Subject: Driverless sweeping and scrubbing machine for night cleaning

We clean distribution halls and covered car parks at night and can no longer staff the shifts. We need a driverless floor machine that sweeps and scrubs in one pass. Plan for 200 a year.

It has to pass 1000 mm doorways and conveyors 1250 mm high, and park in a bay 1300 mm long. Without water it may weigh 320 kg. It should sweep a path of 900 mm and scrub at least 450 mm, with at least 350 N on the scrubbing brushes. It carries at least 45 litres of clean water, has room for as much dirty water, and holds 9 litres of litter in pieces up to 40 mm high. One charge should last 4.5 hours.

The floors are wet concrete with grit, ramps of 7 degrees and door sills of 15 mm. It should travel at 1.3 m/s or more, and stop within 700 mm from full speed with a full tank. It must never drive over a loading-dock edge. It will be assessed to IEC 63327. If it dies in an aisle, staff must be able to push it away. Emptying the litter, cleaning the dirty tank and taking off the scrubbing brushes must need no tools.

Our docks exist already. They charge 25.6 V systems through two plates at 60 mm centres, 235 mm above the floor on the machine's centre line. A G1/2 water coupling sits 457 mm up and 150 mm to the machine's right. A floor gully under the parked machine takes the dirty water.

The builder is a sheet-metal and welding shop. It has no presses for large dies and no access to large injection moulds, though small moulds can be bought in.

---

**1. What the site asks in newtons**

I take 285 kg for the machine and 52 kg of clean water, so 337 kg.
- Ramp: 337 × 9.81 × sin 7° = 403 N, plus about 66 N of rolling drag at 2%.
- Stop: within 700 mm from full speed.
- Sill: 15 mm, so nothing rigid may hang lower when it travels.

Positions below are y rearward and z up from the floor.

**2. Litter first, water second**

Dry litter must be gone before water reaches the floor, so sweeping sits ahead of the drive axle and scrubbing behind it. One roller 900 wide would sweep the full path, but its arms, bearings and belt need about 47 mm at one end and 35 mm at the other. That makes 982 mm in a 1000 mm door. Two side brushes feeding a 274 mm roller span 896 mm, or 976 mm when they sweep the full path too, and reach past the 666 mm body. But their outer 120 mm are bristles, which give at a door frame.

The side brushes tip forward 17°, so only the leading arc touches and moves litter inward. The price is contact width. Pressed 18 mm into the floor, each touches about 145 mm either side of its centre, so the path is 2 × (225 + 145) = 740 mm. The inner 160 mm is left to the roller. Each brush has a 7 N m gearmotor, which gives 31 N of drag at the tips. A 500 N push rod lifts each 6 kg unit and needs about 100 N for it.

**3. Throwing litter instead of sucking it**

Lifting wet grit by air would need a second large blower. The roller throws it instead: at 720 rpm its 150 mm diameter gives 5.7 m/s, and rising 330 mm to the bin's lip takes 2.5 m/s. A 350 W motor drives it through an 18:40 belt, for 4.5 N m. The fan only holds the dust down, through a filter in the bin's lid. The apron's edge is 52 mm up. With its 3 mm rubber flap folded back, pieces 49 mm high pass.

**4. Drive wheels beside the litter path**

A single steered drive wheel would stand on the centre line, where roller, ramp and bin are. Two hub motors, 532 mm apart, steer by their speed difference and leave the middle free. Two sprung castors follow 455 mm behind.
- Thrust: 2 × 35 / 0.133 = 526 N rated and 977 N peak, against 469 N on the ramp.
- Speed: the motors' 110 rpm on 266 mm tyres would be 1.53 m/s. The drive holds them to 93.5 rpm, which is 1.3 m/s.
- Bearings: the tyre's middle lies between a 6205 and a 6004, so both share the load. Even half the machine on one wheel is 1.7 kN, against static ratings of 7.8 and 5 kN.
- Key: 65 N m at 11 mm radius on 2.5 × 26 mm is 91 MPa in the aluminium stator carrier, which yields at about 240 MPa.

Spring-applied brakes of 50 N m sit inside the stators and give 752 N. From 1.3 m/s, 0.1 s of delay and 2.2 m/s² make 509 mm.

**5. Keeping the tail down**

That stop is 0.23 g. By estimate the machine would tip forward at 0.2 g with a full clean tank. Brakes weak enough to keep 0.05 g below that would take 704 mm and miss the stopping distance, so two sprung 75 mm castors run under the side brushes. Their rockers pivot level with the wheel centres, so a sill's push doesn't turn them down. The estimated limit becomes 0.28 g, 0.05 g above the stop. Brakes of 60 N m would stop it in 590 mm from 1.53 m/s, but at 0.27 g, with only 0.01 g in hand. So the wheel drive holds full speed to 1.3 m/s, and its own braking and its torque astern to the brakes' 50 N m a wheel. Down 8° the slope takes 460 N of the brakes' 752 N. On ramps the drive therefore keeps to 0.8 m/s, which makes 450 mm; 1 m/s would make 677 mm, hardly less than the edge sensors see ahead.

**6. Scrubbing on springs**

Two 250 mm discs cover 504 mm. A rigid lift would lose pressure in every hollow, so a 1500 N actuator presses a yoke on two 15 N/mm springs. Their 3 mm preload and 10 mm of travel give 390 N. The full 29 mm gives 960 N. With the 17 kg deck and a friction of 0.4, each disc needs 11 N m of its motor's 14 N m. Full pressure needs 22 N m, so it is for short spells only.

The squeegee is 604 mm wide, wraps round the discs and swings 5° into a turn.

**7. Two tanks, placed by weight**

One tank with a bladder would save half the volume, but the bladder would hang in the dirty water where a hand must clean. I use two tanks. The clean one stands 55 mm ahead of the axle, so its changing weight falls on the drive wheels. The waste tank lies over the battery, between axle and castors. Two moulded columns prop it against 8 kPa of suction. A level switch stops the vacuum at about 40 L, and a caged ball shuts the air path in a surge.

**8. Steel below, plastic above**

The frame is 30 × 30 × 3 mm tube under a 6 mm plate. Nose and sides are 2 mm steel with simple bends. The hood curves both ways, which a brake can't make, and covers the antenna, which steel would screen. Vacuum-formed ABS does both, and at 3.35 mm weighs 3.5 kg/m² against 11.8 for 1.5 mm steel. A welded tube frame, bonded in, carries hinges, mast and sensors.

**9. Seeing and stopping**

A 32-line lidar stands above everything else. Four safety scanners look out of corner slots. The front edge sensors' beams land about 680 mm ahead of the anti-tip wheels, beyond the 509 mm stop. Stop button, hood lock, scanners and edge sensors open one safety relay. A standby battery can release the brakes, so that a dead machine's wheels turn.

**10. Energy and lines**

25.6 V × 200 Ah is 5.1 kWh. From the nose, power runs aft along the right side and data along the left. Wheel cables leave through the hollow axles. Hood cables twist along the hinge line, the deck's water hose has a slack loop, and a stretch hose follows the squeegee.

**Making, at 200 a year**
- Frame, tunnel, bin, panels: laser, brake and saw, then welding. Pivot holes are cut in line after welding.
- Wheel rims, covers, axles, hubs: turned.
- Tanks: rotomoulded HDPE, 7 mm wall, with large radii and openings routed afterwards.
- Hood, turret: vacuum formed and routed, with drafted walls.
- Scanner pockets, lidar niche, lamp bezel: small ABS mouldings with 1° draft.
- Bought: motors, actuators, brakes, brushes, castors, battery, sensors, valves.

**Assembly and service**
1. Weld and coat the frame. Fit anti-tip rockers, hub motors and castors.
2. Hang brush arms, roller unit, deck and squeegee on their actuators.
3. Fit electrics, battery, tanks, vacuum motor, bin and filter box.
4. Add nose, scanners and rear panel, then the finished hood, then the side panels.
5. Fit side brushes, anti-tip castors and discs last.

For emptying, the hood lifts 45°, the filter box swings past centre and the bin lifts out. The discs pull off their magnets. A new roller belt means raising the machine and lowering the roller unit, which four screws and its push rod's pin hold.

**Check against the brief**
- Doorway, bay, conveyor: met, 896 wide, 1177 long and 1110 high over brushes, nose lidar and stop button. With the changes to brushes and waste tank it is 976 wide and 1145 high, which still passes.
- Mass: met, 285 kg, but not with the battery that 4.5 hours of sweeping and scrubbing need.
- Swept path 900: missed. The brushes span 896 but touch about 740. They must stand 265 mm from the middle and tip less, until each touches 185 mm either side: 2 × (265 + 185) = 900 mm, at 976 mm overall. Tipped so flat, their trailing bristles would strike the arms of the anti-tip castors, so brushes and castors must be laid out anew together, clear of the tyres, and the tail's limit estimated again.
- Scrubbed path and force: met, 504 mm and 390 N from the springs, with the deck's weight on top. The discs stand 4 mm apart, and whether the bristles close that strip is to be tested.
- Clean water: met, 52 L to the brim, and about 47 L where the full float ends the refill. Dirty water: missed. The tank holds 51 L, but the switch stops at 40 L. The tank must be 35 mm taller, which on 0.21 m² adds 7 L and makes the machine 1145 mm high. Float valve, vacuum motor, hood, turret and the hood's cables must rise with it and be laid out anew.
- Litter: met on volume, 10 L. The opening passes 49 mm; carrying 40 mm pieces is to be tested.
- 4.5 hours: missed for sweeping and scrubbing in one pass at rated power, which takes about 2000 W before motor losses and lasts 2.6 hours at most. Sweeping alone takes about 950 W before motor losses, against the 1140 W that 4.5 hours allow; to be tested. A battery for both, 2000 × 4.5 / 25.6 = 352 Ah, would bring the machine to 319 kg even before losses, so with them it passes 320 kg: weight must be saved, and the battery's bay laid out anew. Question to the buyer: do the docks give 50 A, and may it stand there for more than 3 hours of the night? The missing 152 Ah alone take 3 hours at that current, and the motor losses come on top.
- Speed: just met on the level, at the 1.3 m/s that the tail asks for; missed on ramps, where the drive keeps to 0.8 m/s. Is that enough for the buyer, or must tail and brakes be strengthened? Ramp: thrust met with the brushes lifted. It leaves 57 N for the drag of cleaning, which must be worked out; cleaning on it and wet grip to be tested.
- Sill: the lowest steel is 23 mm up. Climbing 15 mm takes an estimated 480 N at the anti-tip castors; to be tested. From a standstill the drive wheels' peak torque lifts only 2 × 65 / 0.061 = 2.1 kN of the machine's 3.3 kN, so their load and a run-up must be worked out.
- Wet grit: not shown. Roller motor and actuators still need a protection class.
- Stop: met by calculation, 509 mm. Wet grip is to be tested, and so is the tail, which has an estimated 0.05 g in hand.
- Dock edges: 509 mm to stop, against 680 mm seen ahead; to be tested.
- IEC 63327: open until each safety function's performance level is worked out and tested.
- Pushing by hand: to be tested. If the battery dies while scrubbing, the actuators lock the discs down, which adds 0.4 × 557 = 223 N to 66 N of rolling drag. The standby battery must feed the lift drive and the control board that commands it too.
- No tools: met for litter, dirty tank and discs. The side brushes still need a hexagon key.
- Dock: met for contacts and coupling, which are at the given places. The drain hose ends 260 mm above the floor, so splashing round the gully is to be tested. The buyer must say whether the gully lies there, 115 mm left of the middle and 110 mm ahead of the tail.
- Builder's limits: met, with no large dies and only small injection moulds.

The model that follows still has the narrow brush stance with the old layout of the anti-tip castors, and the low waste tank. Both hold up its release, because the brief asks for the wider path and the larger tank. So do the sums still open and the buyer's answers, first on the 4.5 hours.

design.py (build123d, millimetres) builds the pieces and their assembly, and ends with product, the parts list, where each made piece names the folder of its shop programs. Its other words: bodies: what moves as one, the first standing still; joins: how the copies of a body hold; joints: a tree, each at 0 in the pose drawn; stops: copies that meet at the end of a range; loops: pins that close a linkage; couples: gears, screws, belts and cables; rolls: how it runs on the floor; springs: their two ends; cables: drawn only; order: each copy with the way it comes from, and how far; show: about six seconds of the product at work; along: threaded on before the wire is fixed; yearly: how many are made in a year; spec: the ratings, loads, sizes and flows of such a product; drives: what moves each axis. Part 1 of 7:

FILE: design.py
"""Autonomous sweeper-scrubber. x is the robot's left, y points rearward, z up; the origin is on the floor."""
import math
from bisect import bisect
from functools import cache

from build123d import *


BASE = (Align.CENTER, Align.CENTER, Align.MIN)
CUT, KEEP = Mode.SUBTRACT, Mode.INTERSECT
SIDES = (1, -1)  # left, right


def sin(angle):
    return math.sin(math.radians(angle))


def cos(angle):
    return math.cos(math.radians(angle))


def tan(angle):
    return math.tan(math.radians(angle))


def ring(diameter, count, start=0):
    return [(diameter / 2 * cos(start + 360 * k / count), diameter / 2 * sin(start + 360 * k / count)) for k in range(count)]


def grid(width, height, centre=(0, 0)):
    return [(centre[0] + u * width / 2, centre[1] + v * height / 2) for u in SIDES for v in SIDES]


def both(spots):
    """The spots and their mirror images."""
    return [(s * p[0], *p[1:]) for s in SIDES for p in spots]


# ---- Body
HALF = 330  # half the width
FRONT, REAR = -575, 526
NOSE_R, TAIL_R = 120, 8  # corners in plan
PANEL, GLUE = 2, 0.1
LINER_WALL, DRAFT, POCKET_FLANGE = 2.6, 1, 8
SEAM_Y, SEAM_GAP = -171, 2
NOSE_LOW, SIDE_LOW = 176, 115
NOSE_STEP = [(-300, 176), (-262, 164), (-214, 144)]  # the nose's lower edge drops behind the brush
CASTOR_NOTCH = (351, 508, 143)  # from y, to y, up to z
RETURN_X = 202  # the side panels wrap round the tail to here
BELT_LINE = [(-700, 388), (-306, 388), (49, 696), (700, 696)]  # middle of the light strip in side view
BELT_RADII = (370, 500)
STRIP_H, STRIP_T, STRIP_END, STRIP_GAP = 10, 8, 505, 1.5
CUP_SPOTS_NOSE = [(-191, 183), (-191, 441)]
CUP_SPOTS_SIDE = [(-159, 183), (-149, 441)]
CUP_D, CUP_BORE, CUP_H = 20, 13, 6
SLOT_H = 52
FRONT_SLOT_Z, REAR_SLOT_Z = 266, 280
FRONT_SLOT_X, FRONT_SLOT_Y = (156, 208), (-355, -444)  # tip, and where the slot is at full height
REAR_SLOT_Y, REAR_SLOT_X = (366, 441), (245, 290)
NICHE_W, NICHE_Z, NICHE_R, NICHE_DEEP = 86, (227, 312), 28, 24
PORT_D, PORT_Z = 16, 341
HATCH_AT, HATCH_SIZE, HATCH_R, HATCH_GAP = (227, 439), (178, 110), 10, 2
LATCH_AT, LATCH_SIZE, LATCH_FLANGE, SLIDER_SIZE, LATCH_TRAVEL = (232, 458), (47, 62), (61, 66), (23, 40), 6
HATCH_AXIS, HATCH_HINGES = (HALF + 1, 387), (166, 288)
# The service panel behind the hatch stands on the frame: its face's x, its span in y, its top, and its foot's edge and screws
SERVICE_X, SERVICE_Y, SERVICE_TOP, SERVICE_FOOT, SERVICE_SCREWS = 280, (140, 324), 498, 310, [(299, 190), (299, 312)]
CHARGE_AT, MAIN_AT, KEY_AT, RELEASE_AT, FUSE_STUDS = (170, 414), (230, 414), (284, 414), (160, 468), (80, 34, 24)
CHARGE_DEPTH, MAIN_DEPTH, KEY_DEPTH, RELEASE_DEPTH = 22, 28, 24, 22

# ---- Hood
HOOD_WALL = 3.35
HOOD_DRAFT = 1.2
HOOD_LOW = 393
HINGE_X, HINGE_Z, HINGE_OFF = 120, 695.5, 5  # the hood lifts about its tail
HOOD_OPEN = 45
HOOD_PROUD = (3, 2, PANEL + (HINGE_Z - HOOD_LOW) * tan(HOOD_DRAFT))  # beyond the lower body at that height: sides, front, tail
CROWN_LINE = [(-592, 300), (-579, 395), (-568, 440), (-556, 490), (-542, 540), (-512, 620), (-447, 696), (-360, 754), (-205, 813), (-82, 843), (50, 867), (200, 887), (350, 900), (526, 907), (760, 909)]
RIDGE_LINE = [(-591, 300), (-577, 400), (-566, 450), (-550, 520), (-517, 612), (-455, 691), (-338, 761), (-175, 820), (0, 854), (173, 875), (350, 885), (526, 886), (760, 884)]
CREASE_LINE = [(-574, 300), (-561, 400), (-546, 450), (-523, 505), (-479, 566), (-404, 616), (-308, 657), (-221, 688), (-132, 715), (-41, 737), (51, 755), (145, 769), (241, 779), (340, 785), (526, 789), (860, 790)]
# Along the hood (y + z): the ridge's x, how softly it is rounded, and how hollow the shoulder is.
RIDGE_ROWS = [(-260, 220, 45, 0), (-100, 220, 45, -3), (80, 222, 36, -6), (250, 226, 26, 2), (450, 230, 16, 13), (660, 234, 11, 12), (860, 240, 10, 9), (1050, 249, 10, 6), (1240, 258, 13, 5), (1480, 270, 18, 5)]
POD_AT, POD_SIZE, POD_R = -424, (146, 190), 62
POD_TOP, POD_DOME, POD_CREST_Y, POD_BLEND = 779, 200, -428, 8
CREASE_R, TAIL_EDGE, POD_EDGE = 11, 12, 8.5
LAMP_Z, LAMP_MOUTH, LAMP_RIM = 487, (56, 49), (56.5, 52)  # the recess: height of its middle, half its width and height
LAMP_AT, LAMP_D, LAMP_SEAT, BEZEL_WALL = (-524, 497), 76, 10, 2.2
STOP_AT = (-150, 850)  # stop button on the tail of the hood

# ---- Turret
TURRET_WALL, CAP_WALL, CAP_SKIRT = 2, 2, 18
TURRET_TOP = 1015
TURRET_HALF, TURRET_FRONT, TURRET_R = 91, -62, 26  # at the top
TURRET_LEAN, TURRET_RAKE = 10, 6.5  # sides and front
TURRET_BACK = [(-200, 1015), (178, 1015), (432, 800)]
TURRET_BACK_R, TURRET_EDGE = 120, 4
TURRET_FOOT = Location((0, -82, 824), (7.6, 0, 0))  # its open underside, inside the hood
CAP_LOW, CAP_GAP, CAP_LAND = 899, 0.1, 3
TURRET_SEAT = [(122.7, -82.7), (113.4, 325)]  # the opening in the hood: front and rear corner
TURRET_BEAD = (9, 0.5, 10)  # sealant fills the seam and lies under the hood's edge: its width, and from and to under the hood's skin
TOP_PLATE = (176, 152, 5)
TOP_PLATE_Y = 15
TOP_PLATE_Z = TURRET_TOP + CAP_GAP + CAP_WALL
TOP_SCREWS, TOP_SINK = grid(116, 80, (0, 4)), 11.3
TOP_OPENING = 70
LIDAR_Y, LIDAR_D, HEIGHT = -6, 108, 1110
LIDAR_SCREWS, LIDAR_SEAMS = ring(56, 4, 45), (15, 67)  # a seam under its flush window, and one over it
BAR_T, BAR_SPINE = 2, 5
FRONT_BARS = (70, 52, 52, 51, 68, 69, 61, 92, 33, 57, 47, 43, 58)  # heights above the hood
FRONT_BAR_W, FRONT_BAR_PITCH = 10, 13.5
SIDE_BARS = (30, 72, 50, 48, 45, 60, 61, 52, 83, 26, 49, 38, 33, 50, 17, 51, 25, 25, 38, 24, 15)
SIDE_BAR_W, SIDE_BAR_PITCH, SIDE_BAR_Y = 12, 15.5, -44
FRONT_BAR_FOOT = 844
CORNER_BARS, CORNER_BAR_TURN, CORNER_BAR_FOOT, CORNER_BAR_R = (11, 17, 50), 28, 842, 26.5
SIDE_BAR_FOOT = [(-50, 848), (111, 876), (272, 894)]

# ---- Frame: welded 30 x 30 x 3 tube under a floor plate
TUBE, TUBE_WALL = 30, 3
FLOOR_Z, FLOOR_T, FLOOR_HALF, FLOOR_Y = 330, 6, 315, (-545, 522)
FLOOR_TOP = FLOOR_Z + FLOOR_T
TUBE_Z, TUBE_LOW = FLOOR_Z - TUBE / 2, FLOOR_Z - TUBE
RAIL_X, NOSE_RAIL_X, NOSE_RAIL_Y = 215, 170, -540
RAIL_INSIDE = RAIL_X - TUBE / 2
TAIL_Y = REAR - PANEL
FRONT_CROSS_Y, MID_CROSS_Y, TAIL_CROSS_Y = -170, (50, 290), REAR - TUBE / 2
POST_TOP = 687
SEAM_T, SEAM_SPAN, SEAM_HEIGHTS, DRIVER_HOLE = 6, (-205, -135), (170, 455), 18
SEAM_X = HALF - PANEL - CUP_H - SEAM_T
PLATE, SHEET, HOSE_HOLE, DRAIN_HOLE = 8, 3, 32, 48
HARNESS_HOLE, HARNESS_AT = 40, (145, 107)
BULKHEAD_Y, BULKHEAD_T, BULKHEAD_HALF, BULKHEAD_BACK, BULKHEAD_TOP = 78, 4, 300, 135, 813
BULKHEAD_FACE = BULKHEAD_Y + BULKHEAD_T
SHELF_Z, SHELF_HALF, SHELF_LIP = 556, 290, 26
REAR_HALF, REAR_SCREWS_Z, REAR_SILL_X = 232, (360, 500, 635), 140
NOSE_TAB_X, NOSE_TAB_Y = 90, -532

# ---- Drive wheels: 10.5 inch hub motors
TYRE_D, TYRE_Z, TYRE_R = 266, (12, 104), 18
AXLE_Y, AXLE_Z = -18, TYRE_D / 2
HUB_X = RAIL_INSIDE + PLATE
AXLE_BOLTS = ring(50, 4, 45)
RIM_D, RIM_BORE, RIM_Z = 218, 180, (20, 97)
COVER_SCREWS, COVER_T, COVER_SINK = ring(198, 8), 9, 5.2
INNER_BEARING, INNER_BEARING_Z = (25, 52, 15, 33.6), 21  # 6205
SMALL_BEARING, OUTER_BEARING_Z = (20, 42, 12, 27), 90  # 6004, also on the roller
SEAL = (30, 47, 7)  # DIN 3760
STATOR_D, STATOR_BORE, STATOR_Z, AIR_GAP = 164, 120, (34, 82), 0.6
WEB_Z, BRAKE_D, BRAKE_Z, BRAKE_BOLTS = (48, 58), 108, (58, 92), ring(86, 3, 60)
# Two brakes of 50 N m give 750 N. With 0.1 s of delay, 337 kg stop in 509 from 1.3 m/s on the level, and in 450 from 0.8 m/s down 8 degrees, where they hold 1.6 times over.
BRAKE_SLOTS, BRAKE_SLOT, BRAKE_AIR, TAPPED_DEEP = (77, 84), 5, 0.3, 13
BOSS_D, BOSS_FLATS, BOSS_Z = 56, 52, 76
KEY, KEY_LENGTH, KEY_DEEP, KEY_SEAT_D = 6, 32, 2.8, 22  # DIN 6885; it takes the motor's 65 N m
CARRIER_HUB, CARRIER_WELL, CARRIER_Z = 40, 110, (48, 85)
# Turned outlines as (diameter, z), from the low end to the high one; bearing seats are k6 and N7.
AXLE_STEPS = [(28.9, -6), (29.9, -5.5), (29.9, 0), (69, 0), (70, 0.5), (70, 9.5), (69, 10), (30, 10), (30, 19.5), (29, 21), (25.01, 21), (25.01, 47.5), (24, 48), (21.97, 48), (21.97, 89.5), (21.5, 90), (20.01, 90), (20.01, 101.3), (19.2, 102)]
AXLE_GROOVES, GROOVE_W = [(23.9, 36), (21, CARRIER_Z[1])], 1.3  # DIN 471
AXLE_BORE, AXLE_BORE_END, AXLE_EXIT = 12, 41, (9, 42.6, 15)  # the cable's way out: diameter, place and slant
RIM_STEPS = [(216, 20), (218, 21), (218, 96), (216, 97)]
RIM_BORES = [(184, 20), (180, 22), (180, 95), (184, 97)]  # an O-ring is squeezed in each chamfer
O_RING, O_RING_SEAT = 1.5, 0.6  # its cord, and how far its middle lies from the cover's corner
INNER_COVER_STEPS = [(216, 11), (218, 12), (218, 20), (179.94, 20), (179.94, 23.2), (179.3, 23.5), (66, 23.5), (66, 35), (64, 36)]
INNER_COVER_BORES = [(48, 11), (47, 12), (47, 21), (51.98, 21), (51.98, 35.5), (53, 36)]
OUTER_COVER_STEPS = [(54, 76), (56, 77), (56, 93.5), (179.3, 93.5), (179.94, 93.8), (179.94, 97), (218, 97), (218, 105), (216, 106), (180, 106), (172, 110)]
OUTER_COVER_BORES = [(43, 76), (41.98, 76.5), (41.98, 102), (34, 102), (34, 104), (0, 104)]
CARRIER_STEPS = [(118, 48), (120.08, 50), (120.08, 82), (125, 82), (125, 85)]
CARRIER_BORES = [(23, 48), (22, 48.5), (22, 85)]
WHEEL_CORES, CORE_D, GLAND_L = grid(4, 4), 3, 14
ENCODER, ENCODER_Z = (66.1, 74, 6), 27.5  # 4096 counts a turn, 0.2 mm on the floor

# ---- Sprung anti-tip castors under the side brushes
# Each leaves its stop at 180 N. With a full clean tank the tail then stays down to 0.28 g, and the brakes give 0.23 g.
# The pivot is level with the wheel's centre, so that a sill's push doesn't turn the rocker down: the pair climbs 10 with 330 N, 15 with 480 N and 20 with 680 N.
TIP_AT, TIP_D, TIP_TRAIL, TIP_TOP = (221, -340), 75, 28, 95
TIP_SIZE, STEM_L = (TIP_D, 25, TIP_TRAIL, TIP_TOP, 46, 10), 15  # a stem castor: wheel, tread, trail, height, swivel head and thread
TIP_PIVOT, TIP_GUIDE, TIP_SWING = (25, TIP_D / 2), (-180, 48), 7  # 41 mm at the wheel: the foot of an 8 degree ramp
TIP_PAD, TIP_NOSE, TIP_LAP = (36, 70, 10), 34, 18  # the pad, where the neck starts behind the stem, and how far they overlap
TIP_SCREWS, TIP_LAND = [(-240, 66), (-212, 66)], 14  # they hold the neck, which carries the castor up in the hollow of the brush
TIP_SEAT, SEAT_STEPS = (201, -124, 108), [(32, -6), (32, 0), (20, 0), (20, 8), (17, 10)]
SEAT_T = -SEAT_STEPS[0][1]

# ---- Coil springs: wire, outside diameter, active coils, free and fitted length
TIP_SPRING = (4.5, 30, 13, 121, 100)  # 19 N/mm
DECK_SPRING = (3.5, 27, 8, 77, 74)  # 15 N/mm
SQUEEGEE_SPRING = (1.6, 16, 12, 80, 74)  # 1.6 N/mm
IDLER_SPRING = (1.2, 14, 5.5, 34, 27)  # 1.6 N/mm

# ---- Castors
CASTOR_X, CASTOR_Y, CASTOR_TRAIL, CASTOR_D, CASTOR_W = 250, 437, 43, 102, 36
CASTOR_TOP, CASTOR_PLATE, CASTOR_BOLTS, CASTOR_POST = 145, (86, 100), grid(62, 76), 40
FORK_SIDE = [(-22, 104), (-22, 58), (-14, 54), (22, 54), (32, 80), (64, 114), (64, 124), (2, 124), (2, 104)]
ROCKER_SIDE = [(-14, 56), (-14, 86), (42, 86), (60, 56), (56, 36), (42, 34)]
FORK_BOLTS = [(19, 101), (3, 71)]

# ---- Side brushes: z runs up the brush's axis from its tips, y rearward
BRUSH_X, BRUSH_Y, BRUSH_Z, BRUSH_TILT = 225, -370, 66, 17
BRUSH_D, BLOCK_D, BLOCK_Z = 448, 190, (90, 106)
HUB_STEPS = [(126, 0), (128, 1), (128, 7), (126, 8), (44, 8), (44, 29), (42, 30)]  # one hub for side brushes and discs
HUB_BORES = [(21, 0), (20, 0.5), (20, 29.5), (21, 30)]
HUB_H, HUB_SCREWS, GEAR_SCREWS, GEAR_PILOT = 30, ring(90, 4, 45), ring(64, 4, 45), 44
MOTOR_FACE, END_WASHER = 38, 4  # above and below the hub's underside
ARM_W, ARM_TOP, ARM_FRONT = 90, BLOCK_Z[1] + MOTOR_FACE, -46
ARM_PIVOT, ARM_EYE = (228, 124), 100
BRUSH_LIFT, BRUSH_PRESS = 4, 2.8  # degrees: the tips rise 28, until the bristles reach the nose's edge, and press 18 into the floor

# ---- Lifts: bushed pivots and push rods
PIVOT_D, BUSH_D, BUSH_L, BUSH_FLANGE = 10, 12, 10, 1
PIVOT_PLAY = 1  # at each end of a bush, for the scatter of bent, welded and coated pieces
PIVOT_GAP, PIVOT_GRIP, TIP_GRIP = BUSH_FLANGE + PIVOT_PLAY, BUSH_L + 2 * PIVOT_PLAY, BUSH_L + 0.2
PIN_D, EYE_W, LUG_T, LUG_W, LUG_REACH = 8, 20, 4, 26, 32
LUG_X = EYE_W / 2 + 0.5
GALLOWS, GALLOWS_H, TALL_GALLOWS_H, TAB_W, TAB_PLAY = (24, 50), 84, 153, 16, 0.25  # where a bracket stands behind its pin, and the pin's height
SHORT_ROD, MIDDLE_ROD, LONG_ROD = (50, 145), (70, 165), (150, 268)  # stroke, and pin to pin when drawn in
ROD_OFFSET, ROD_DEAD = 38, 77  # of the motor beside the tube; the case's length beyond the stroke
LINK, LINK_W, LINK_Z, LINK_DROOP = 150, 26, (175, 230), 52.5  # on the floor a link's tip is so far under its foot
DECK_LIFT, SQUEEGEE_LIFT = 105, 115
# Deck and squeegee float: the push rod presses a yoke down on two springs, and lifts it against the heads of their posts.
YOKE, YOKE_T, YOKE_POST_Y, YOKE_POST, FLOAT = (44, 94), 6, 32, 80, 29
DISC_WORK, DISC_PRESS, BLADE_PRESS = 10, 29, 16

# ---- Roller
# It carries litter up the apron and throws it along the roof, over the ramp into the bin: a passage 290 wide and 70 high.
ROLLER_Y, ROLLER_Z, ROLLER_D, ROLLER_X = -55, 75.2, 150, (-133, 141)
TUNNEL = [(30, 30), (30, 128), (-30, 198), (-73, 198), (-230, 329)]
RAMP = [(-156, 153), (-162, 178), (-239, 243)]
APRON_LIP, APRON_REACH = [(-190, 52), (-190, 78)], (-66, 19)  # where it holds the front flap; from and to, along the ramp's foot
TUNNEL_HALF, TUNNEL_T, CHEEK_T = 145, 2, 3
CHEEK_X = TUNNEL_HALF + CHEEK_T
CHEEK_FRONT, BRIDGE_Y, BRIDGE_W, STUB_SLOT = -194, -131, 44, 31
BRIDGE_L, BRIDGE_SCREWS = 364, grid(344, 22, (0, BRIDGE_Y))  # driven from below, outside the arms: the roller unit comes down with the tanks in place
CHEEK = [(38, 24), (38, 128), (-28, 204), (-72, 204), (-108, 240), (-108, FLOOR_Z - PLATE), (-153, FLOOR_Z - PLATE), (-153, 299), (-187, 299), (-187, FLOOR_Z), (-231, FLOOR_Z), (-241, 238), (-168, 175),
         (-158, 140), (-158, 108), (CHEEK_FRONT, 103), (CHEEK_FRONT, 24)]
ROLLER_PIVOT, ROLLER_MOTOR, ROLLER_TUBE = (-230, 75), (12, 238.6), (-50, 250)
ROLLER_LIFT, ROLLER_PRESS = 10, 6.5  # degrees: 30 up, and 20 down, fed by the motor's current as the bristles wear
SWING_X, SWING_T, ROLLER_ROD_X = 154, 5, -50  # the inner faces of the roller's arms, and where its push rod lies
SWING_ARM = [(-245, 60), (-100, 55), (-80, 38), (-28, 38), (60, 256), (33, 286), (-32, 292), (-68, 268), (-75, 150), (-110, 97), (-245, 90)]
HOUSING_SCREWS, HOUSING_T, ROLLER_MOTOR_SCREWS, MOTOR_PILOT, BELT_SLACK = ring(58, 3, 90), 5, ring(56, 4, 45), 24, 5
# The motor's plate slides on the left arm to tension the belt. With the side panel off, a driver reaches both its screws over the tyre, through the wheel hanger.
TENSION_SCREWS, MOTOR_PLATE_T = [(22, 272), (-22, 277)], 6
MOTOR_PLATE = [(-24, 222), (-6, 204), (30, 204), (48, 222), (48, 256), (30, 283), (-32, 287)]
# Along the roller's ends z runs outward from the arm's outer face.
HOUSING_STEPS = [(47, -5), (47.9, -4.5), (47.9, 0), (69, 0), (70, 0.5), (70, 4.5), (69, HOUSING_T), (48, HOUSING_T), (48, 8.5), (47, 9)]
HOUSING_BORES = [(43, -5), (41.98, -4.5), (41.98, 7), (34, 7), (34, 9)]
STUB_STEPS = [(22, -26), (24.9, -24.5), (24.9, -5.5), (24, -5), (20.01, -5), (20.01, 7), (19.2, 7.7), (14.98, 7.7), (14.98, 23.5), (14, 24)]
STUB_FLATS, STUB_FLAT_END, STUB_SET_FLAT, ROLLER_BORE = 12, -18, (6.5, 12), 25.2
IDLER_STEPS = [(24, -8), (25, -7.5), (25, -5), (20.01, -5), (20.01, 7), (19.5, 7.7), (19.5, 16.5), (18.5, 17)]
IDLER_BUSH = (8.1, 10, 12)  # the pin slides in polymer
IDLER_BORES = [(16, -8), (15, -7.5), (15, 4), (IDLER_BUSH[1], 4), (IDLER_BUSH[1], 17)]
PLUG_STEPS = [(22, -32), (24.9, -30.5), (24.9, -26), (29, -26), (29, -23)]
IDLER_TRAVEL, IDLER_PIN = 15, 40  # pushed toward the idler, the roller leaves its tang, and rolls out forward once the apron is off its thumb screws
BELT_PITCH, BELT_W, BELT_TEETH, PULLEY_Z, SET_SCREW = 5, 9, (18, 40), (10, 24), (5, 6)  # 500-5GT-9
BELT_SPAN = math.dist(ROLLER_MOTOR, (ROLLER_Y, ROLLER_Z))
BELT_SLANT = math.degrees(math.atan2(ROLLER_MOTOR[1] - ROLLER_Z, ROLLER_MOTOR[0] - ROLLER_Y))
GUARD_HALF, GUARD_LOW, GUARD_OVER, GUARD_H, GUARD_T = 38, (-24, -52), 23, 27, 1.5  # along the belt: where its walls start, and its end past the motor
GUARD_SCREWS, GUARD_TAPER = [(60, 0), (125, 0)], 5
FLAP_T, FLAP_TOP, CLAMP_T, CLAMP_W = 3, 50, 1.5, 14
# The front flap hangs 60 ahead of the bristles and is 50 free: folded right back, it passes litter 49 high and stays 12 off them.
FRONT_FLAP_H, FRONT_FLAP_SEAT, FLAP_SLITS, SLIT_H = 67, 10, (-80, 0, 80), 45  # its screws, and the apron's, stand so far above an edge
FLAP_SCREWS, SKIRT_SCREWS, SKIRT_TOP, SKIRT_Y, SKIRT_L = (-120, -40, 40, 120), (-100, -74, 74, 100), 38, -80, 224

# ---- Scrub deck and squeegee, both lifted
DISC_X, DISC_D, DISC_H, DISC_SEAT, DISC_TRIM = 127, 250, 46, 34, 22
MAGNET, DISC_RING = (20, 6, 8), (66, 114, 2)  # diameter, height and stud: four drive each disc and hold it by its steel ring; it pulls off by hand
DECK_Y, DECK_LINK_Y, DECK_EYE_Y = 192.5, 66, 120
DECK_TOP, DECK_SPAN, DECK_T, DECK_TONGUE = DECK_LIFT + DISC_SEAT + MOTOR_FACE, (134, 258), 6, [(80, 134), (22, 73)]
SPRAY_Y, SPRAY_SCREWS, SPRAY_JETS, SPRAY_TAIL = 248, (-30, 30), (-62, 62), 95
# The squeegee wraps round the discs, 604 wide behind their 504, and swings into a turn about a point near the drive axle.
SQUEEGEE_LINK_Y, SQUEEGEE_LINK_X, SQUEEGEE_EYE_Y = MID_CROSS_Y[1], 74, 450
SQUEEGEE_Y, SQUEEGEE_WRAP, SQUEEGEE_T, SQUEEGEE_TOP = 19, 53, 12, 165  # that point, and half the angle that it spans
SQUEEGEE_ARCS = ((-55, 395.5, 46.5), (0, 375, SQUEEGEE_WRAP))  # front and rear edge: centre y from that point, radius, half the angle
BLADE_SCREWS, BLADE_NOTCHES, NOTCH = ((5, 18, 31, 42), (7, 22, 38, 50)), (9, 21, 33, 42), (6, 8)  # angles; the notches let water in under the front blade
SUCTION_R, SUCTION_D, SUCTION_WALL, SPIGOT_L = 357, 32, 3, 40
YAW, YAW_R, YAW_SPREAD, SLIDE_BUSH = 5, 359, 24, (20, 2, 7)  # two knobs in curved slots; their bushes' flange, its thickness, and their length
CARRIAGE_Z, CARRIAGE_T, CARRIAGE_SPAN = 168, 4, (420, 497)
CARRIAGE_WING = [(58, 425), (58, 412), (80, 412), (196, 345), (180, 312), (90, 338)]
# A steel strip backs each blade and leaves 22 free. Two gauge castors land when the blades have sunk 3 and lie over at 45 degrees, and carry the rest of the load.
BLADE_BACKING, BLADE_SINK, GAUGE_AT = 28, 3, (45, 452)
GAUGE_SIZE = (32, 18, 14, CARRIAGE_Z - SQUEEGEE_LIFT - BLADE_SINK, 30, 8)
END_SEAL, END_SEAL_R = (24, 49), 367  # a rubber flap shuts each end of the suction chamber, so that the air comes in by the notches

# ---- Bin, tanks and battery
# The bin hangs on a collar on the floor, and holds 10 L under the lip of its sill, which carries the ramp on upward.
# Its raked mouth leads it in; turned round, it stands on the ramp and the lid won't shut.
BIN, BIN_Y, BIN_T, BIN_RAKE, BIN_CHINE, BIN_MOUTH = (304, 268, 209), -366, 1.5, 6, (47, 28), 146
BIN_COLLAR, SILL_LIP, SILL_SLOPE = 50, 116, 50  # the collar's height; the lip's length and its angle to the floor
BIN_PLAY, BIN_RIM, GRIP_D = 1.5, (324, 276), 12
FILTER, FILTER_Y, GASKET, GASKET_W, FILTER_BOX_H = (300, 195), -402.5, 8, 16, 55
FILTER_SEAT, FILTER_PEG_Z = FLOOR_TOP + BIN_COLLAR + BIN_T, 10  # above the box's edge, two thumb screws reach into the filter's frame
FILTER_TOP = FILTER_SEAT + GASKET + FILTER_BOX_H
LID_AXIS, LID_X, LID_GRIP, LID_OPEN = (FILTER_Y - FILTER[1] / 2 - LUG_REACH, FLOOR_TOP + BIN_COLLAR + LUG_REACH), 120, 6, 105
FAN_X, FAN_INLET, FAN_SCREWS, SHAKER_X, SHAKER_SCREWS = -70, 90, ring(186, 4, 45), 105, [(0, -38), (0, 38)]
TANK_W, TANK_R, TANK_WALL, GROOVE = 570, 35, 7, 4  # the wall bears the vacuum motor's 8 kPa
CLEAN_TANK, CLEAN_Y = (302, 350), -73.5  # length and height; 52 L
WASTE_TANK, WASTE_Y = (400, 261), 282.5  # 51 L
COLUMNS, COLUMN_D = both([(100, 45)]), (44, 30)  # moulded through the waste tank, they hold roof and floor apart under vacuum
CLEAN_LID, CLEAN_LID_D, WASTE_LID, WASTE_LID_D = (75, -125), 100, (20, 218), 180
CLEAN_LEVEL, WASTE_LEVEL, FITTING_D, LEVEL_HOLE = (-100, -130), (-128, 255), 20, 26
CLEAN_FLOATS, WASTE_FLOATS, GROMMET_RIM = (42, 322), (63,), 3  # depths under the switch's head: full and empty; full
FEED_AT, REFILL_AT = (20, 385), (20, 460)
HOSE_ELBOW, OVERFLOW_ELBOW = (FITTING_D, 9, 26), (30, 19, 20)  # the hole in the tank, the bore, and how far out the tail stands
OVERFLOW_AT, OVERFLOW_HOLE = (228, -165), (228, -252)  # the clean tank's vent and overflow ends under the floor, and passes 10 L/min at under 1 kPa
RISER_AT, DRAIN_AT, DRAIN_D, DRAIN_BORE = (0, 406), (115, 418), 40, 32
DRAIN_THREAD, DRAIN_PITCH, DRAIN_THREAD_Z = 41.91, 2.309, (-3, -19)  # G1 1/4
VACUUM_AT, VACUUM_PORT, VACUUM_SCREWS = (-100, 755), 44, ring(132, 4, 45)
# The air leaves the waste tank upward, through a seat over a caged ball. The level switch stops the vacuum with the water 30 under the seat;
# a surge or a slope floats the ball shut while the water is still 22 under it. Heights are from the port's axis.
NECK_BACK, CAGE_BACK, SWAN_Z, SWAN_WALL = 48, 118, (35, 55), 2
BALL_D, BALL_SEAT, BALL_TRAVEL, CAGE_D, CAGE_WINDOW = 40, 32, 26, 46, (14, 46)
BALL_REST = SWAN_Z[0] - math.sqrt(BALL_D**2 - BALL_SEAT**2) / 2 - BALL_TRAVEL
VACUUM_CUFF, CUFF_RIBS = (42, 55, 20), (2, 10, 18)  # in the motor's inlet, round the float valve's spigot, which slides in it as the tank's size scatters
EXHAUST_D, EXHAUST_Z, EXHAUST_REACH, EXHAUST_X = 32, 22, 85, 302
EXHAUST_Y = BULKHEAD_Y - EXHAUST_Z
STRAP_X, STRAP_W, STRAP_T, STRAP_WASHER = 180, 30, 2, (6.4, 12, 1.6)
STRAP_PAD, STRAP_GAP = (100, 10.5), 10  # foam pads take up the tanks' 1% scatter
STRAP_RISE = STRAP_GAP - GROOVE
TANK_STOP, TANK_STOP_PAD_Z = (106, 68), 50  # one stands on each side of the clean tank
BATTERY, BATTERY_AT, BATTERY_SCREWS = (470, 205, 215), (-25, 274.5), grid(496, 140)
BATTERY_PLUG, BATTERY_PLUG_AT = (26, 60, 36), (65, 188)  # on its left end
PUMP_AT, PUMP_SCREWS, VALVE_AT, VALVE_SCREWS = (-185, 425), grid(70, 70), (-100, 420), [(0, -26), (0, 26)]

# ---- Hood frame, sensors and electrics
HOOD_TUBE, HOOD_TUBE_WALL, HOOD_FRAME_Z, HOOD_FRAME_X, HOOD_FRAME_Y = 25, 2, 714.5, 307.5, (-60, 524)
HOOD_SIDE_W, HOOD_BOND_Y, HOOD_BOND_H = 20, (-30, 505), 19  # an elastic bond of 5.4 on each side takes up the 3.6 by which shell and weldment may differ there
HINGE_SCREWS, HINGE_L = (-20, 20), 60
RIVET_NUTS = {5: (7, 11), 6: (9, 14)}  # hole and length
LOCK_X, LOCK_BOLT, LOCK_REACH, LOCK_TRAVEL, LOCK_SCREWS = -261, (10, 14), 48, 14, [(6, -22), (6, 22)]  # its bolt shoots over the hood's right tube
LOCK_Z = HOOD_FRAME_Z + HOOD_TUBE / 2 + 1 + LOCK_BOLT[1] / 2
STRUT_X, STRUT_FOOT, STRUT_Y, STRUT_EYE, STRUT_HOLE = 305, (112, 520), 330, 10, 6.2
MAST_W, MAST_Y, HEAD_PLATE, HEAD_T = 70, (-35, 30), (140, 108), 5
MAST_TOP = TURRET_TOP - TURRET_WALL - 0.2 - HEAD_T
TRAY, TRAY_Y, TRAY_T = (310, 150), -115, 4
POP_AT, POP_D = (0, -168), 40  # a buffer spring under the tray lifts the unlocked hood 18 at the nose
CAMERA_Z, CAMERA_SIDE_Y, CAMERA_SCREWS = 968, 12, [(0, -18), (0, 18)]
# Each camera stands 6 behind the turret's wall. A black boot, pressed on the wall, shuts out the LEDs and parts the projector from the lenses.
CAMERA, CAMERA_RISER = (88, 25, 24), 32
BOOT_H, BOOT_LEAN, BOOT_WALL, BOOT_WEBS = 6.8, 8, 2, (-19, 6)
LED_BOARD, LED_Z, LED_HOLES = (50, 60), 900, [(0, -25), (0, 25)]
CONTROL_PLUGS = {"pump": (45, 27), "valve": (27, 27), "drain": (9, 27), "lights": (45, -27), "clean level": (27, -27), "waste level": (9, -27), "safety": (-9, -27), "can": (-27, -27), "supply": (-45, -27), "refill": (-9, 27), "host": (-30, 27)}
LED_PLUGS, BOARD_R, VOLTS = [(-14, -23), (14, -23)], 2, 25.6
CONTROL_BOARD, CONTROL_AT, CONTROL_HOLES, BOARD_T, STANDOFF = (120, 80), (135, 505), grid(110, 70), 1.6, 10
SCANNER_D, SCANNER_LOW, SCANNER_EARS, SCANNER_RAISE = 62, 247, [(-46, 0), (-62, 0)], 14
WELL = (46, 76)  # height and width of the room behind a front slot
FRONT_SCANNER, REAR_SCANNER = (272, -510, 15), (290, 486, 90)  # x, y and the turn of its ear
DOME_Y, DOME_BASE, DOME_SEAT, DOME_SCREWS = -591, 65, 232, grid(48, 36, (0, -9))
SCREEN_Z, SCREEN, SCREEN_SCREWS = 590, (186, 110), grid(200, 90)
DOCK_Z, DOCK_SCREWS, DOCK_HOLE, DOCK_CONTACT, DOCK_CONTACT_X = 235, [(-68, 0), (68, 0)], (140, 470), (46, 34), 30
REAR_PORT_Z, INLET_AT, INLET_D = 490, (-150, 457), 21  # G1/2
REFILL_SOCKET, REFILL_TAIL, REFILL_COIL = (-8, -20), (34, -46), (-56, -86)  # the valve on the inlet: its thread, the tip of its hose tail, and its coil
FREEWHEEL_AT, BOWDEN_AT, DROP_AT, DROP_D = (150, 490), (280, 466), (45, -524), 18
# Edge sensors trip on a step of 50 in the floor, and let a ramp pass. The front beams go under the nose and land 42 outside the tyres, 680 ahead of the
# anti-tip wheels; the rear ones land 63 outside the castors, 117 behind them as they lead. The wheel drive keeps to 0.8 m/s on a ramp and 0.3 m/s astern.
EDGE_SENSOR, EDGE_SCREWS = (44, 32, 18), [(-14, -10), (14, 10)]
# Each hanger's x and y, its turn outward from dead ahead, the sensor's place on it, and the dip of the beam
FRONT_EDGE, REAR_EDGE = (NOSE_RAIL_X, -520, 20, (-12, 200), 21), (RAIL_X, 500, 90, (78, 215), 80)
FRONT_EDGE_HANGER = [(-36, 186), (18, 186), (18, TUBE_LOW), (-18, TUBE_LOW), (-36, 220)]
REAR_EDGE_HANGER = [(-11, 250), (60, 193), (99, 193), (99, 240), (50, 240), (11, TUBE_LOW), (-11, TUBE_LOW)]
# Cased units: width, height, depth, and their place (x, z on the bulkhead; y, z on the service panel; x, y on the hood's tray or the floor).
WHEEL_DRIVE, BRUSH_DRIVE = (150, 80, 40, (180, 415)), (150, 80, 40, (-190, 415))
LIFT_DRIVE, CONVERTER = (80, 60, 28, (-225, 510)), (56, 60, 28, (-120, 510))
BRAKE_PACK, CONTACTOR, SAFETY_RELAY = (90, 40, 30, (-8, 530)), (50, 64, 35, (245, 510)), (40, 90, 35, (-64, 405))
FUSE_BLOCK = (90, 44, 30, (245, 468))
COMPUTER, NETWORK_SWITCH, LIGHT_JUNCTION = (150, 110, 45, (0, -125)), (70, 76, 25, (212, 424)), (30, 44, 20, (-123, -125))
UNIT_EAR = 4
BULKHEAD_UNITS = (WHEEL_DRIVE, BRUSH_DRIVE, LIFT_DRIVE, CONVERTER, BRAKE_PACK, CONTACTOR, SAFETY_RELAY)

# ---- Screws: head diameter, head height and key
CAP_HEADS = {3: (5.5, 3, 2.5), 4: (7, 4, 3), 5: (8.5, 5, 4), 6: (10, 6, 5), 8: (13, 8, 6)}  # ISO 4762
BUTTON_HEADS = {4: (7.6, 2.2, 2.5), 5: (9.5, 2.75, 3), 6: (10.5, 3.3, 4)}  # ISO 7380
SHOULDER_HEADS = {8: (13, 5.5, 4, 6, 11), 10: (16, 7, 5, 8, 13)}  # ISO 7379, with thread and its length
CLEAR = {3: 3.4, 4: 4.5, 5: 5.5, 6: 6.6, 8: 9, 10: 10.5}
PITCH = {3: 0.5, 4: 0.7, 5: 0.8, 6: 1, 8: 1.25, 10: 1.5}
SHORT_THREAD = 8


# ---------------------------------------------------------------- sketches and places
def facing(point, way, across=None):
    """A place at the point whose z is the given way."""
    return Plane(origin=point, z_dir=way, x_dir=across).location


def beside(points, radii, shift):
    """A line with rounded corners, moved to its left by the shift."""
    spots = [Vector(p) for p in points]
    ways = [(b - a).normalized() for a, b in zip(spots, spots[1:])]
    pairs = list(zip([ways[0], *ways], [*ways, ways[-1]]))
    moved = [p + Vector(0, 0, 1).cross(a + b) * (shift / (1 + a.dot(b))) for p, (a, b) in zip(spots, pairs)]
    with BuildLine() as line:
        FilletPolyline(*moved, radius=[r - shift * math.copysign(1, a.cross(b).Z) for r, (a, b) in zip(radii, pairs[1:])])
    return line.edges(), moved[0], moved[-1]


def band(points, radii, right, left):
    """The band between two shifts of a line with rounded corners."""
    (low, a, b), (high, c, d) = beside(points, radii, right), beside(points, radii, left)
    return Face(Wire([*low, Edge.make_line(b, d), *high, Edge.make_line(c, a)]))


def folded(points, thickness, radius=None):
    """Section of a bent sheet: the points are the corners of its right-hand face, the radius is the inside one."""
    radius = radius or thickness
    turns = [(Vector(b) - Vector(a)).cross(Vector(c) - Vector(b)).Z for a, b, c in zip(points, points[1:], points[2:])]
    return band(points, [radius + thickness * (turn > 0) for turn in turns], 0, thickness)


def below(points, radii, shift):
    """All that lies under a shifted line with rounded corners."""
    edges, a, b = beside(points, radii, shift)
    corners = [b, Vector(b.X, 0), Vector(a.X, 0), a]
    return Face(Wire([*edges, *(Edge.make_line(p, q) for p, q in zip(corners, corners[1:]))]))


def outline(points, radius=0):
    with BuildSketch() as sketch:
        Polygon(*points, align=None)
        if radius:
            fillet(sketch.vertices(), radius)
    return sketch.sketch


def rounded(width, height, radius, centre=(0, 0)):
    with BuildSketch() as sketch:
        with Locations(centre):
            RectangleRounded(width, height, radius) if radius else Rectangle(width, height)
    return sketch.sketch


def circles(spots, diameter):
    with BuildSketch() as sketch:
        with Locations(*spots):
            Circle(diameter / 2)
    return sketch.sketch


def turned(steps):
    """Half section about z through (diameter, z) points."""
    return Plane.XZ * outline([(d / 2, z) for d, z in steps])


def lathe_part(steps, bores=()):
    inside = list(bores[::-1]) or [(0, steps[-1][1]), (0, steps[0][1])]
    if bores and bores[-1][1] < steps[-1][1]:
        inside = [(0, steps[-1][1]), *inside]
    with BuildPart() as piece:
        revolve(turned(steps + inside), Axis.Z)
    return piece.part


def moved(spots, by):
    return [(u + by[0], v + by[1]) for u, v in spots]


def drills(plane, spots, diameter, depth=None):
    """Cutters for round holes square to a plane: both ways from it, or to a depth under it."""
    return [plane.location * Solid.make_cylinder(diameter / 2, depth or 1400, Plane((*spot, -(depth or 700)))) for spot in spots]


def unit_ears(unit):
    width, _, _, (u, v) = unit
    return [(u - width / 2 - 7, v), (u + width / 2 + 7, v)]


def brush_point(y, z):
    """A point of the side brush's own plane, as (y, z) of the robot."""
    return BRUSH_Y + y * cos(BRUSH_TILT) - z * sin(BRUSH_TILT), BRUSH_Z + y * sin(BRUSH_TILT) + z * cos(BRUSH_TILT)


def swung(point, about, angle):
    u, v = point[0] - about[0], point[1] - about[1]
    return about[0] + u * cos(angle) - v * sin(angle), about[1] + u * sin(angle) + v * cos(angle)


def scanner_ears(scanner):
    return moved([swung(ear, (0, 0), scanner[2]) for ear in SCANNER_EARS], scanner)


def link_reach(lift):
    """From a link's foot to its tip, as (y, z), with its tool so far off the floor."""
    return math.sqrt(LINK**2 - (lift - LINK_DROOP) ** 2), lift - LINK_DROOP


def arc_slot(centre, point, start, end, width):
    """The slot that a pin at the point needs to swing about the centre."""
    with BuildSketch() as sketch:
        SlotArc(Edge.make_three_point_arc(*(swung(point, centre, angle) for angle in (start, (start + end) / 2, end))), width)
    return sketch.sketch


def tab_slot(x, y):
    return rounded(LUG_T + TAB_PLAY, TAB_W + TAB_PLAY, 0, (x, y))


BRUSH_PIVOT, BRUSH_EYE = brush_point(*ARM_PIVOT), brush_point(ARM_EYE, ARM_TOP + LUG_REACH)
BRUSH_PIN = (round(BRUSH_EYE[0]), FLOOR_TOP + GALLOWS_H)
ROLLER_EYE, ROLLER_PIN = (ROLLER_TUBE[0] + HOOD_TUBE / 2 + LUG_REACH, ROLLER_TUBE[1]), (188, FLOOR_Z - GALLOWS_H)
YOKE_SEATS = [(DECK_EYE_Y, DECK_TOP), (SQUEEGEE_EYE_Y, CARRIAGE_Z + CARRIAGE_T)]
YOKE_POSTS, YOKE_Z = [(0, -YOKE_POST_Y), (0, YOKE_POST_Y)], YOKE_POST - YOKE_T
DECK_EYE, SQUEEGEE_EYE = moved(YOKE_SEATS, (0, YOKE_Z - LUG_REACH))
DECK_PIN, SQUEEGEE_PIN = ((y, FLOOR_TOP + TALL_GALLOWS_H) for y, _ in YOKE_SEATS)
# Push rods: name, x, fixed pin, moving pin, the side that the motor is on, and size.
RODS = [("left brush", BRUSH_X, BRUSH_PIN, BRUSH_EYE, 1, SHORT_ROD), ("right brush", -BRUSH_X, BRUSH_PIN, BRUSH_EYE, -1, SHORT_ROD), ("roller", ROLLER_ROD_X, ROLLER_PIN, ROLLER_EYE, -1, MIDDLE_ROD),
        ("deck", 0, DECK_PIN, DECK_EYE, 1, LONG_ROD), ("squeegee", 0, SQUEEGEE_PIN, SQUEEGEE_EYE, 1, LONG_ROD)]
YAW_STUDS = both([(YAW_R * sin(YAW_SPREAD), YAW_R * cos(YAW_SPREAD))])
TRAY_Z = HOOD_FRAME_Z + HOOD_TUBE / 2
STRUT_HEAD = (STRUT_Y, HOOD_FRAME_Z - HOOD_TUBE / 2 - LUG_REACH)
HINGE_AXIS = (REAR + PANEL + HINGE_OFF, HINGE_Z)
STRUT_SHUT, STRUT_OPEN = math.dist(STRUT_FOOT, STRUT_HEAD), math.dist(STRUT_FOOT, swung(STRUT_HEAD, HINGE_AXIS, -HOOD_OPEN))
CLEAN_TOP, WASTE_TOP = FLOOR_TOP + CLEAN_TANK[1], SHELF_Z + SHEET + WASTE_TANK[1]
CLEAN_FOOT_Y, CLEAN_TAB_Z, WASTE_TAB_Z = CLEAN_Y - CLEAN_TANK[0] / 2 - STRAP_GAP - 14, CLEAN_TOP + STRAP_GAP + 12, WASTE_TOP - 20
TANK_STOPS = both([((TANK_W + LUG_T) / 2 + STRAP_GAP, CLEAN_Y)])
HOOD_TAIL = Plane((0, REAR + PANEL, HINGE_Z), x_dir=(-1, 0, 0), z_dir=(0, cos(HOOD_DRAFT), sin(HOOD_DRAFT)))  # its x runs to the right
REAR_FACE = Plane((0, REAR + PANEL, 0), x_dir=(-1, 0, 0), z_dir=(0, 1, 0))
RAMP_FOOT = Plane((0, *RAMP[0]), (1, 0, 0), (0, RAMP[0][1] - RAMP[1][1], RAMP[1][0] - RAMP[0][0]))
APRON_FACE = Plane(RAMP_FOOT.location * Pos(0, FRONT_FLAP_SEAT, TUNNEL_T))
APRON = APRON_LIP + [tuple(RAMP_FOOT.from_local_coords((0, reach, TUNNEL_T)))[1:] for reach in APRON_REACH]
FLAP_FACES = [Plane((0, APRON[0][0] - TUNNEL_T, APRON[0][1] + FRONT_FLAP_SEAT), (1, 0, 0), (0, -1, 0)), Plane((0, TUNNEL[0][0], FLAP_TOP - CLAMP_W / 2), (-1, 0, 0), (0, 1, 0))]
MAST_FACES = [Plane((0, MAST_Y[0], 0), (1, 0, 0), (0, -1, 0)), *(Plane((s * MAST_W / 2, CAMERA_SIDE_Y, 0), (0, s, 0), (s, 0, 0)) for s in SIDES)]


# ---------------------------------------------------------------- hood and turret
@cache
def guide(points):
    """A side-view curve as heights (z - y) over stations along the hood (y + z)."""
    curve = Edge.make_spline([Vector(y + z, z - y) for y, z in points])
    return [curve.position_at(k / 400) for k in range(401)]


def between(rows, station, column=1):
    k = min(max(bisect([row[0] for row in rows], station), 1), len(rows) - 1)
    a, b = rows[k - 1], rows[k]
    return a[column] + (b[column] - a[column]) * (station - a[0]) / (b[0] - a[0])

def hood_poles(station):
    """Half of the hood's section at a station: crown, ridge, hollow shoulder and crease, as (x, height)."""
    crown, ridge, crease = (between([tuple(p) for p in guide(tuple(line))], station) / math.sqrt(2) for line in (CROWN_LINE, RIDGE_LINE, CREASE_LINE))
    x, soft, hollow = (sum(between(RIDGE_ROWS, station + d, k) for d in (-90, -45, 0, 45, 90)) / 5 for k in (1, 2, 3))
    top = lambda u: (u, crown + (ridge - crown) * (u / x) ** 2)
    shoulder = lambda f: (x + (HALF - x) * f, ridge + (crease - ridge) * f - 4 * hollow * f * (1 - f))
    near = soft / math.hypot(HALF - x, crease - ridge)
    return [top(0), top(0.4 * x), top(x - 2.2 * soft), top(x - soft), top(x), shoulder(0.6 * near), shoulder(1.3 * near), shoulder(0.7), shoulder(1), shoulder(1.25)]


def hood_section(station, wall):
    here, ahead, behind = (hood_poles(station + d) for d in (0, 10, -10))
    poles = [(0, here[0][1] - wall * math.hypot(1, (ahead[0][1] - behind[0][1]) / (20 / math.sqrt(2))))]
    for k in range(1, len(here)):
        p = Vector(here[k])
        a = (p - Vector(here[k - 1])).normalized()
        b = (Vector(here[k + 1]) - p).normalized() if k + 1 < len(here) else a
        inward = Vector(0, 0, -1).cross(a + b) / (1 + a.dot(b))
        rise = (Vector(ahead[k]) - Vector(behind[k])).dot(inward.normalized()) / (20 / math.sqrt(2))
        poles.append(tuple(p + inward * wall * math.hypot(1, rise))[:2])
    poles = [(-x, h) for x, h in poles[:0:-1]] + poles
    curve = Edge.make_bspline(poles, [0] * 3 + list(range(len(poles) - 2)) + [len(poles) - 3] * 3, 3)
    corners = [poles[-1], (poles[-1][0], -400), (poles[0][0], -400), poles[0]]
    plane = Plane((0, station / 2, station / 2), x_dir=(1, 0, 0), z_dir=(0, -1, -1))
    return plane * Wire([curve, *(Edge.make_line(p, q) for p, q in zip(corners, corners[1:]))])


def plan(half, front, rear, front_r, rear_r):
    with BuildSketch() as sketch:
        with Locations((0, (front + rear) / 2)):
            Rectangle(2 * half, rear - front)
        fillet(sketch.vertices().group_by(Axis.Y)[0], front_r)
        fillet(sketch.vertices().group_by(Axis.Y)[-1], rear_r)
    return sketch.sketch


def hood_plan(z, wall):
    inset = wall + (z - HOOD_LOW) * tan(HOOD_DRAFT)
    side, front, tail = HOOD_PROUD
    return Plane.XY.offset(z) * plan(HALF + side - inset, FRONT - front + inset, REAR + tail - inset, NOSE_R + side - inset, TAIL_R + 2 - wall)


def hood_walls(wall):
    side, front, tail = HOOD_PROUD
    z = HOOD_LOW - 20 - wall
    inset = wall + (z - HOOD_LOW) * tan(HOOD_DRAFT)
    with BuildPart() as walls:
        with BuildSketch(Plane.XY.offset(z)):
            with Locations((0, FRONT - front + inset)):
                Rectangle(2 * (HALF + side - inset), REAR + tail - FRONT + front - 2 * inset, align=(Align.CENTER, Align.MIN))
            fillet(vertices().group_by(Axis.Y)[0], NOSE_R + side - inset)
        extrude(amount=TURRET_TOP - z, taper=HOOD_DRAFT)
    return walls.part


def tail_round(tail, wall):
    """A cutter that runs round the tail's edge, up one side and down the other."""
    path = Wire([edge for edge in tail.edges() if edge.bounding_box().size.Z > 1]).trim(0.15, 0.85)
    start, radius, centre = path @ 0, TAIL_EDGE - wall, TAIL_EDGE * cos(18) - wall
    outward = (path % 0).cross(HOOD_TAIL.z_dir)
    outward *= math.copysign(1, outward.X * start.X)
    arc = [start + outward * (radius * cos(angle) - centre) + HOOD_TAIL.z_dir * (radius * sin(angle) - centre) for angle in (13, 45, 77)]
    corners = [arc[2], arc[2] + HOOD_TAIL.z_dir * 2, start + (outward + HOOD_TAIL.z_dir) * 2, arc[0] + outward * 2, arc[0]]
    section = Face(Wire([Edge.make_three_point_arc(*arc), *(Edge.make_line(p, q) for p, q in zip(corners, corners[1:]))]))
    return Solid.sweep(section, path)


@cache
def hood_body(wall=0):
    """The solid that the hood encloses, less a wall."""
    first, last = RIDGE_ROWS[0][0], RIDGE_ROWS[-1][0]
    crown_of = lambda body: max(body.faces(), key=lambda f: f.area * (f.geom_type == GeomType.BSPLINE))
    with BuildPart() as pod:
        for z in (560, POD_TOP + 5):
            inset = wall + (z - 620) * tan(1.5)
            with BuildSketch(Plane.XY.offset(z)):
                add(rounded(POD_SIZE[0] - 2 * inset, POD_SIZE[1] - 2 * inset, POD_R - inset, (0, POD_AT)))
        loft(ruled=True)
        with Locations((0, POD_CREST_Y, POD_TOP - POD_DOME)):
            Sphere(POD_DOME - wall, rotation=(0, 90, 180), mode=KEEP)
        fillet(pod.faces().filter_by(GeomType.SPHERE)[0].edges(), POD_EDGE - wall)
    with BuildPart() as body:
        add(Solid.make_loft([hood_section(first + (last - first) * k / 29, wall) for k in range(30)]))
        add(hood_walls(wall), mode=KEEP)
        fillet(crown_of(body).edges().filter_by(lambda e: e.bounding_box().min.Y < 0), CREASE_R - wall)
        add(tail_round(body.faces().sort_by(Axis.Y)[-1], wall), mode=CUT)
        crown = crown_of(body)
        add(pod.part)
        inside = lambda e: abs(e.center().X) < POD_SIZE[0] and abs(e.center().Y - POD_AT) < POD_SIZE[1] * 0.6
        fillet([e for e in body.edges() if inside(e) and all(crown.distance_to(e @ f) < 0.01 for f in (0.3, 0.7))], POD_BLEND + wall)
    return body.part


def turret_plan(z, wall):
    drop = TURRET_TOP - z
    return Plane.XY.offset(z) * plan(TURRET_HALF + drop * tan(TURRET_LEAN) - wall, TURRET_FRONT - drop * tan(TURRET_RAKE) + wall, 600, TURRET_R - wall, 10)


@cache
def turret_body(wall=0):
    """The solid that the turret encloses, less a wall (or plus a cover, if it is negative)."""
    with BuildPart() as body:
        loft([turret_plan(810 - wall, wall), turret_plan(TURRET_TOP + 20, wall)], ruled=True)
        extrude(Plane.YZ * below(TURRET_BACK, [TURRET_BACK_R], -wall), amount=200, both=True, mode=KEEP)
        fillet([e for e in body.edges() if e.bounding_box().max.Z > 900 and (e.center().Y > 100 or e.bounding_box().min.Z > 1000) and abs(e.center().X) + 200 * (e.center().Y < 0) > 20], TURRET_EDGE - wall)
    return body.part


def lamp_oval(y, size, grown=0):
    with BuildSketch(Plane.XZ.offset(-y)) as sketch:
        with Locations((0, LAMP_Z)):
            Ellipse(size[0] + grown, size[1] + grown)
    return sketch.sketch


def lamp_funnel(wall=0):
    y, z = LAMP_AT
    with BuildPart() as funnel:
        loft([lamp_oval(FRONT + 4, LAMP_MOUTH, wall), Plane.XZ.offset(-y) * circles([(0, z)], LAMP_D + 2 * (GLUE + wall))])
    return funnel.part


def turret_opening():
    (front, y0), (tail, y1) = TURRET_SEAT
    with BuildSketch() as sketch:
        Polygon((-front, y0), (front, y0), (tail, y1), (-tail, y1), align=None)
        fillet(sketch.vertices().group_by(Axis.Y)[0], TURRET_R)
        fillet(sketch.vertices().group_by(Axis.Y)[-1], TURRET_EDGE)
    return sketch.sketch


def hood_hinge_holes():
    return both([(HINGE_X + u, HOOD_FRAME_Z - HINGE_Z) for u in HINGE_SCREWS])


def make_hood():
    with BuildPart() as hood:
        add(hood_body())
        add(hood_body(HOOD_WALL), mode=CUT)
        extrude(Plane.YZ * below(BELT_LINE, BELT_RADII, STRIP_H / 2), amount=400, both=True, mode=CUT)
        extrude(lamp_oval(FRONT - 20, LAMP_RIM, GLUE), amount=-80, mode=CUT)
        extrude(Plane.XY.offset(800) * turret_opening(), amount=150, mode=CUT)
        add(drills(HOOD_TAIL.offset(5), hood_hinge_holes(), CLEAR[5], 15), mode=CUT)
        add(drills(HOOD_TAIL.offset(5), [(-STOP_AT[0], STOP_AT[1] - HINGE_Z)], 22.5, 15), mode=CUT)  # IEC 60947-5-1
    return hood.part


def make_lamp_bezel():
    bore, outside, lean = LAMP_D + 2 * GLUE, LAMP_D + 2 * (GLUE + BEZEL_WALL), 2 * LAMP_SEAT * tan(DRAFT)
    with BuildPart() as bezel:
        extrude(lamp_oval(FRONT - 20, LAMP_RIM), amount=-80)
        add(hood_body().moved(Pos(0, BEZEL_WALL + 0.5, 0)), mode=CUT)
        add(lamp_funnel(BEZEL_WALL))
        add(hood_body(), mode=KEEP)
        add(lamp_funnel(), mode=CUT)
        add(lathe_part([(outside, 0), (outside - lean, LAMP_SEAT)], [(bore, 0), (bore + lean, LAMP_SEAT)]).moved(facing((0, *LAMP_AT), (0, 1, 0))))
    return bezel.part


def turret_holes():
    top = Plane.XY.offset(TOP_PLATE_Z + 1)
    return drills(top, TOP_SCREWS, CLEAR[5], 10) + drills(top, [(0, LIDAR_Y)], TOP_OPENING, 10)


def make_turret_shell():
    inward = TURRET_FOOT.inverse()
    with BuildPart() as shell:
        add(turret_body().moved(inward))
        add([cutter.moved(inward) for cutter in (turret_body(TURRET_WALL), *turret_holes())], mode=CUT)
        split(bisect_by=Plane.XY)
    return shell.part


def make_turret_seal():
    width, top, low = TURRET_BEAD
    with BuildPart() as land:
        add(turret_body(-width))
        add(hood_body(HOOD_WALL), mode=CUT)
        extrude(Plane.XY.offset(800) * turret_opening(), amount=250, mode=CUT)
    with BuildPart() as bead:
        add(turret_body(1 - width))
        add(hood_body().moved(Pos(0, 0, -top)), mode=KEEP)
        for cutter in (hood_body().moved(Pos(0, 0, -low)), turret_body(), land.part):
            add(cutter, mode=CUT)
    return bead.part


def under_cap(rise=0):
    with BuildPart() as under:
        extrude(Plane.YZ * below(TURRET_BACK, [TURRET_BACK_R], CAP_WALL - CAP_SKIRT + rise), amount=200, both=True)
    return under.part


def cap_trim():
    """The faces whose outline the cap's skirt is trimmed to."""
    with BuildPart() as stump:
        add(turret_body(-CAP_WALL - CAP_GAP))
        add(under_cap(CAP_LAND), mode=KEEP)
        split(bisect_by=Plane.XY.offset(CAP_LOW - 25))
    return [face for face in stump.faces() if face.normal_at().Z > 0.5]


def make_turret_cap():
    with BuildPart() as trimmed:
        for face in cap_trim():
            add(Solid.extrude(face.moved(Pos(0, 0, -CAP_SKIRT)), (0, 0, 4 * CAP_SKIRT)))
    with BuildPart() as cap:
        add(turret_body(-CAP_WALL - CAP_GAP))
        add(turret_body(-CAP_GAP), mode=CUT)
        add(under_cap(), mode=CUT)
        add(trimmed.part, mode=KEEP)
        split(bisect_by=Plane.XY.offset(CAP_LOW))
        add(turret_holes(), mode=CUT)
    return cap.part


def make_top_plate():
    with BuildPart() as plate:
        extrude(rounded(*TOP_PLATE[:2], 22, (0, TOP_PLATE_Y)), amount=TOP_PLATE[2])
        add(drills(Plane.XY, moved(LIDAR_SCREWS, (0, LIDAR_Y)), CLEAR[4]) + drills(Plane.XY, [(0, LIDAR_Y)], 20), mode=CUT)
        with Locations(*[(x, y, TOP_PLATE[2]) for x, y in TOP_SCREWS]):
            CounterSinkHole(CLEAR[5] / 2, TOP_SINK / 2, counter_sink_angle=90)
    return plate.part


def make_front_light_comb():
    span = FRONT_BAR_PITCH * (len(FRONT_BARS) - 1)
    with BuildPart() as comb:
        with BuildSketch():
            Rectangle(span + FRONT_BAR_W, BAR_SPINE, align=(Align.CENTER, Align.MIN))
            for k, high in enumerate(FRONT_BARS):
                add(bar(k * FRONT_BAR_PITCH - span / 2, BAR_SPINE / 2, high, FRONT_BAR_W))
        extrude(amount=BAR_T)
    return comb.part


def bar(u, foot, top, width):
    with BuildSketch() as sketch:
        with Locations((u, foot)):
            Rectangle(width, top - foot - width / 2, align=(Align.CENTER, Align.MIN))
        with Locations((u, top - width / 2)):
            Circle(width / 2)
    return sketch.sketch


def make_side_light_comb():
    foot = [(y, (z - SIDE_BAR_FOOT[0][1]) / cos(TURRET_LEAN)) for y, z in SIDE_BAR_FOOT]
    arc = Edge.make_three_point_arc(*foot)
    with BuildPart() as comb:
        with BuildSketch():
            with BuildLine():
                ThreePointArc(*foot)
                ThreePointArc(*moved(foot, (0, BAR_SPINE)))
                for end in (foot[0], foot[-1]):
                    Line(end, (end[0], end[1] + BAR_SPINE))
            make_face()
            for k, high in enumerate(SIDE_BARS):
                y = SIDE_BAR_Y + k * SIDE_BAR_PITCH
                low = arc.arc_center.Y + math.sqrt(arc.radius**2 - (y - arc.arc_center.X) ** 2)
                add(bar(y, low + BAR_SPINE / 2, low + high, SIDE_BAR_W))
        extrude(amount=BAR_T)
    return comb.part
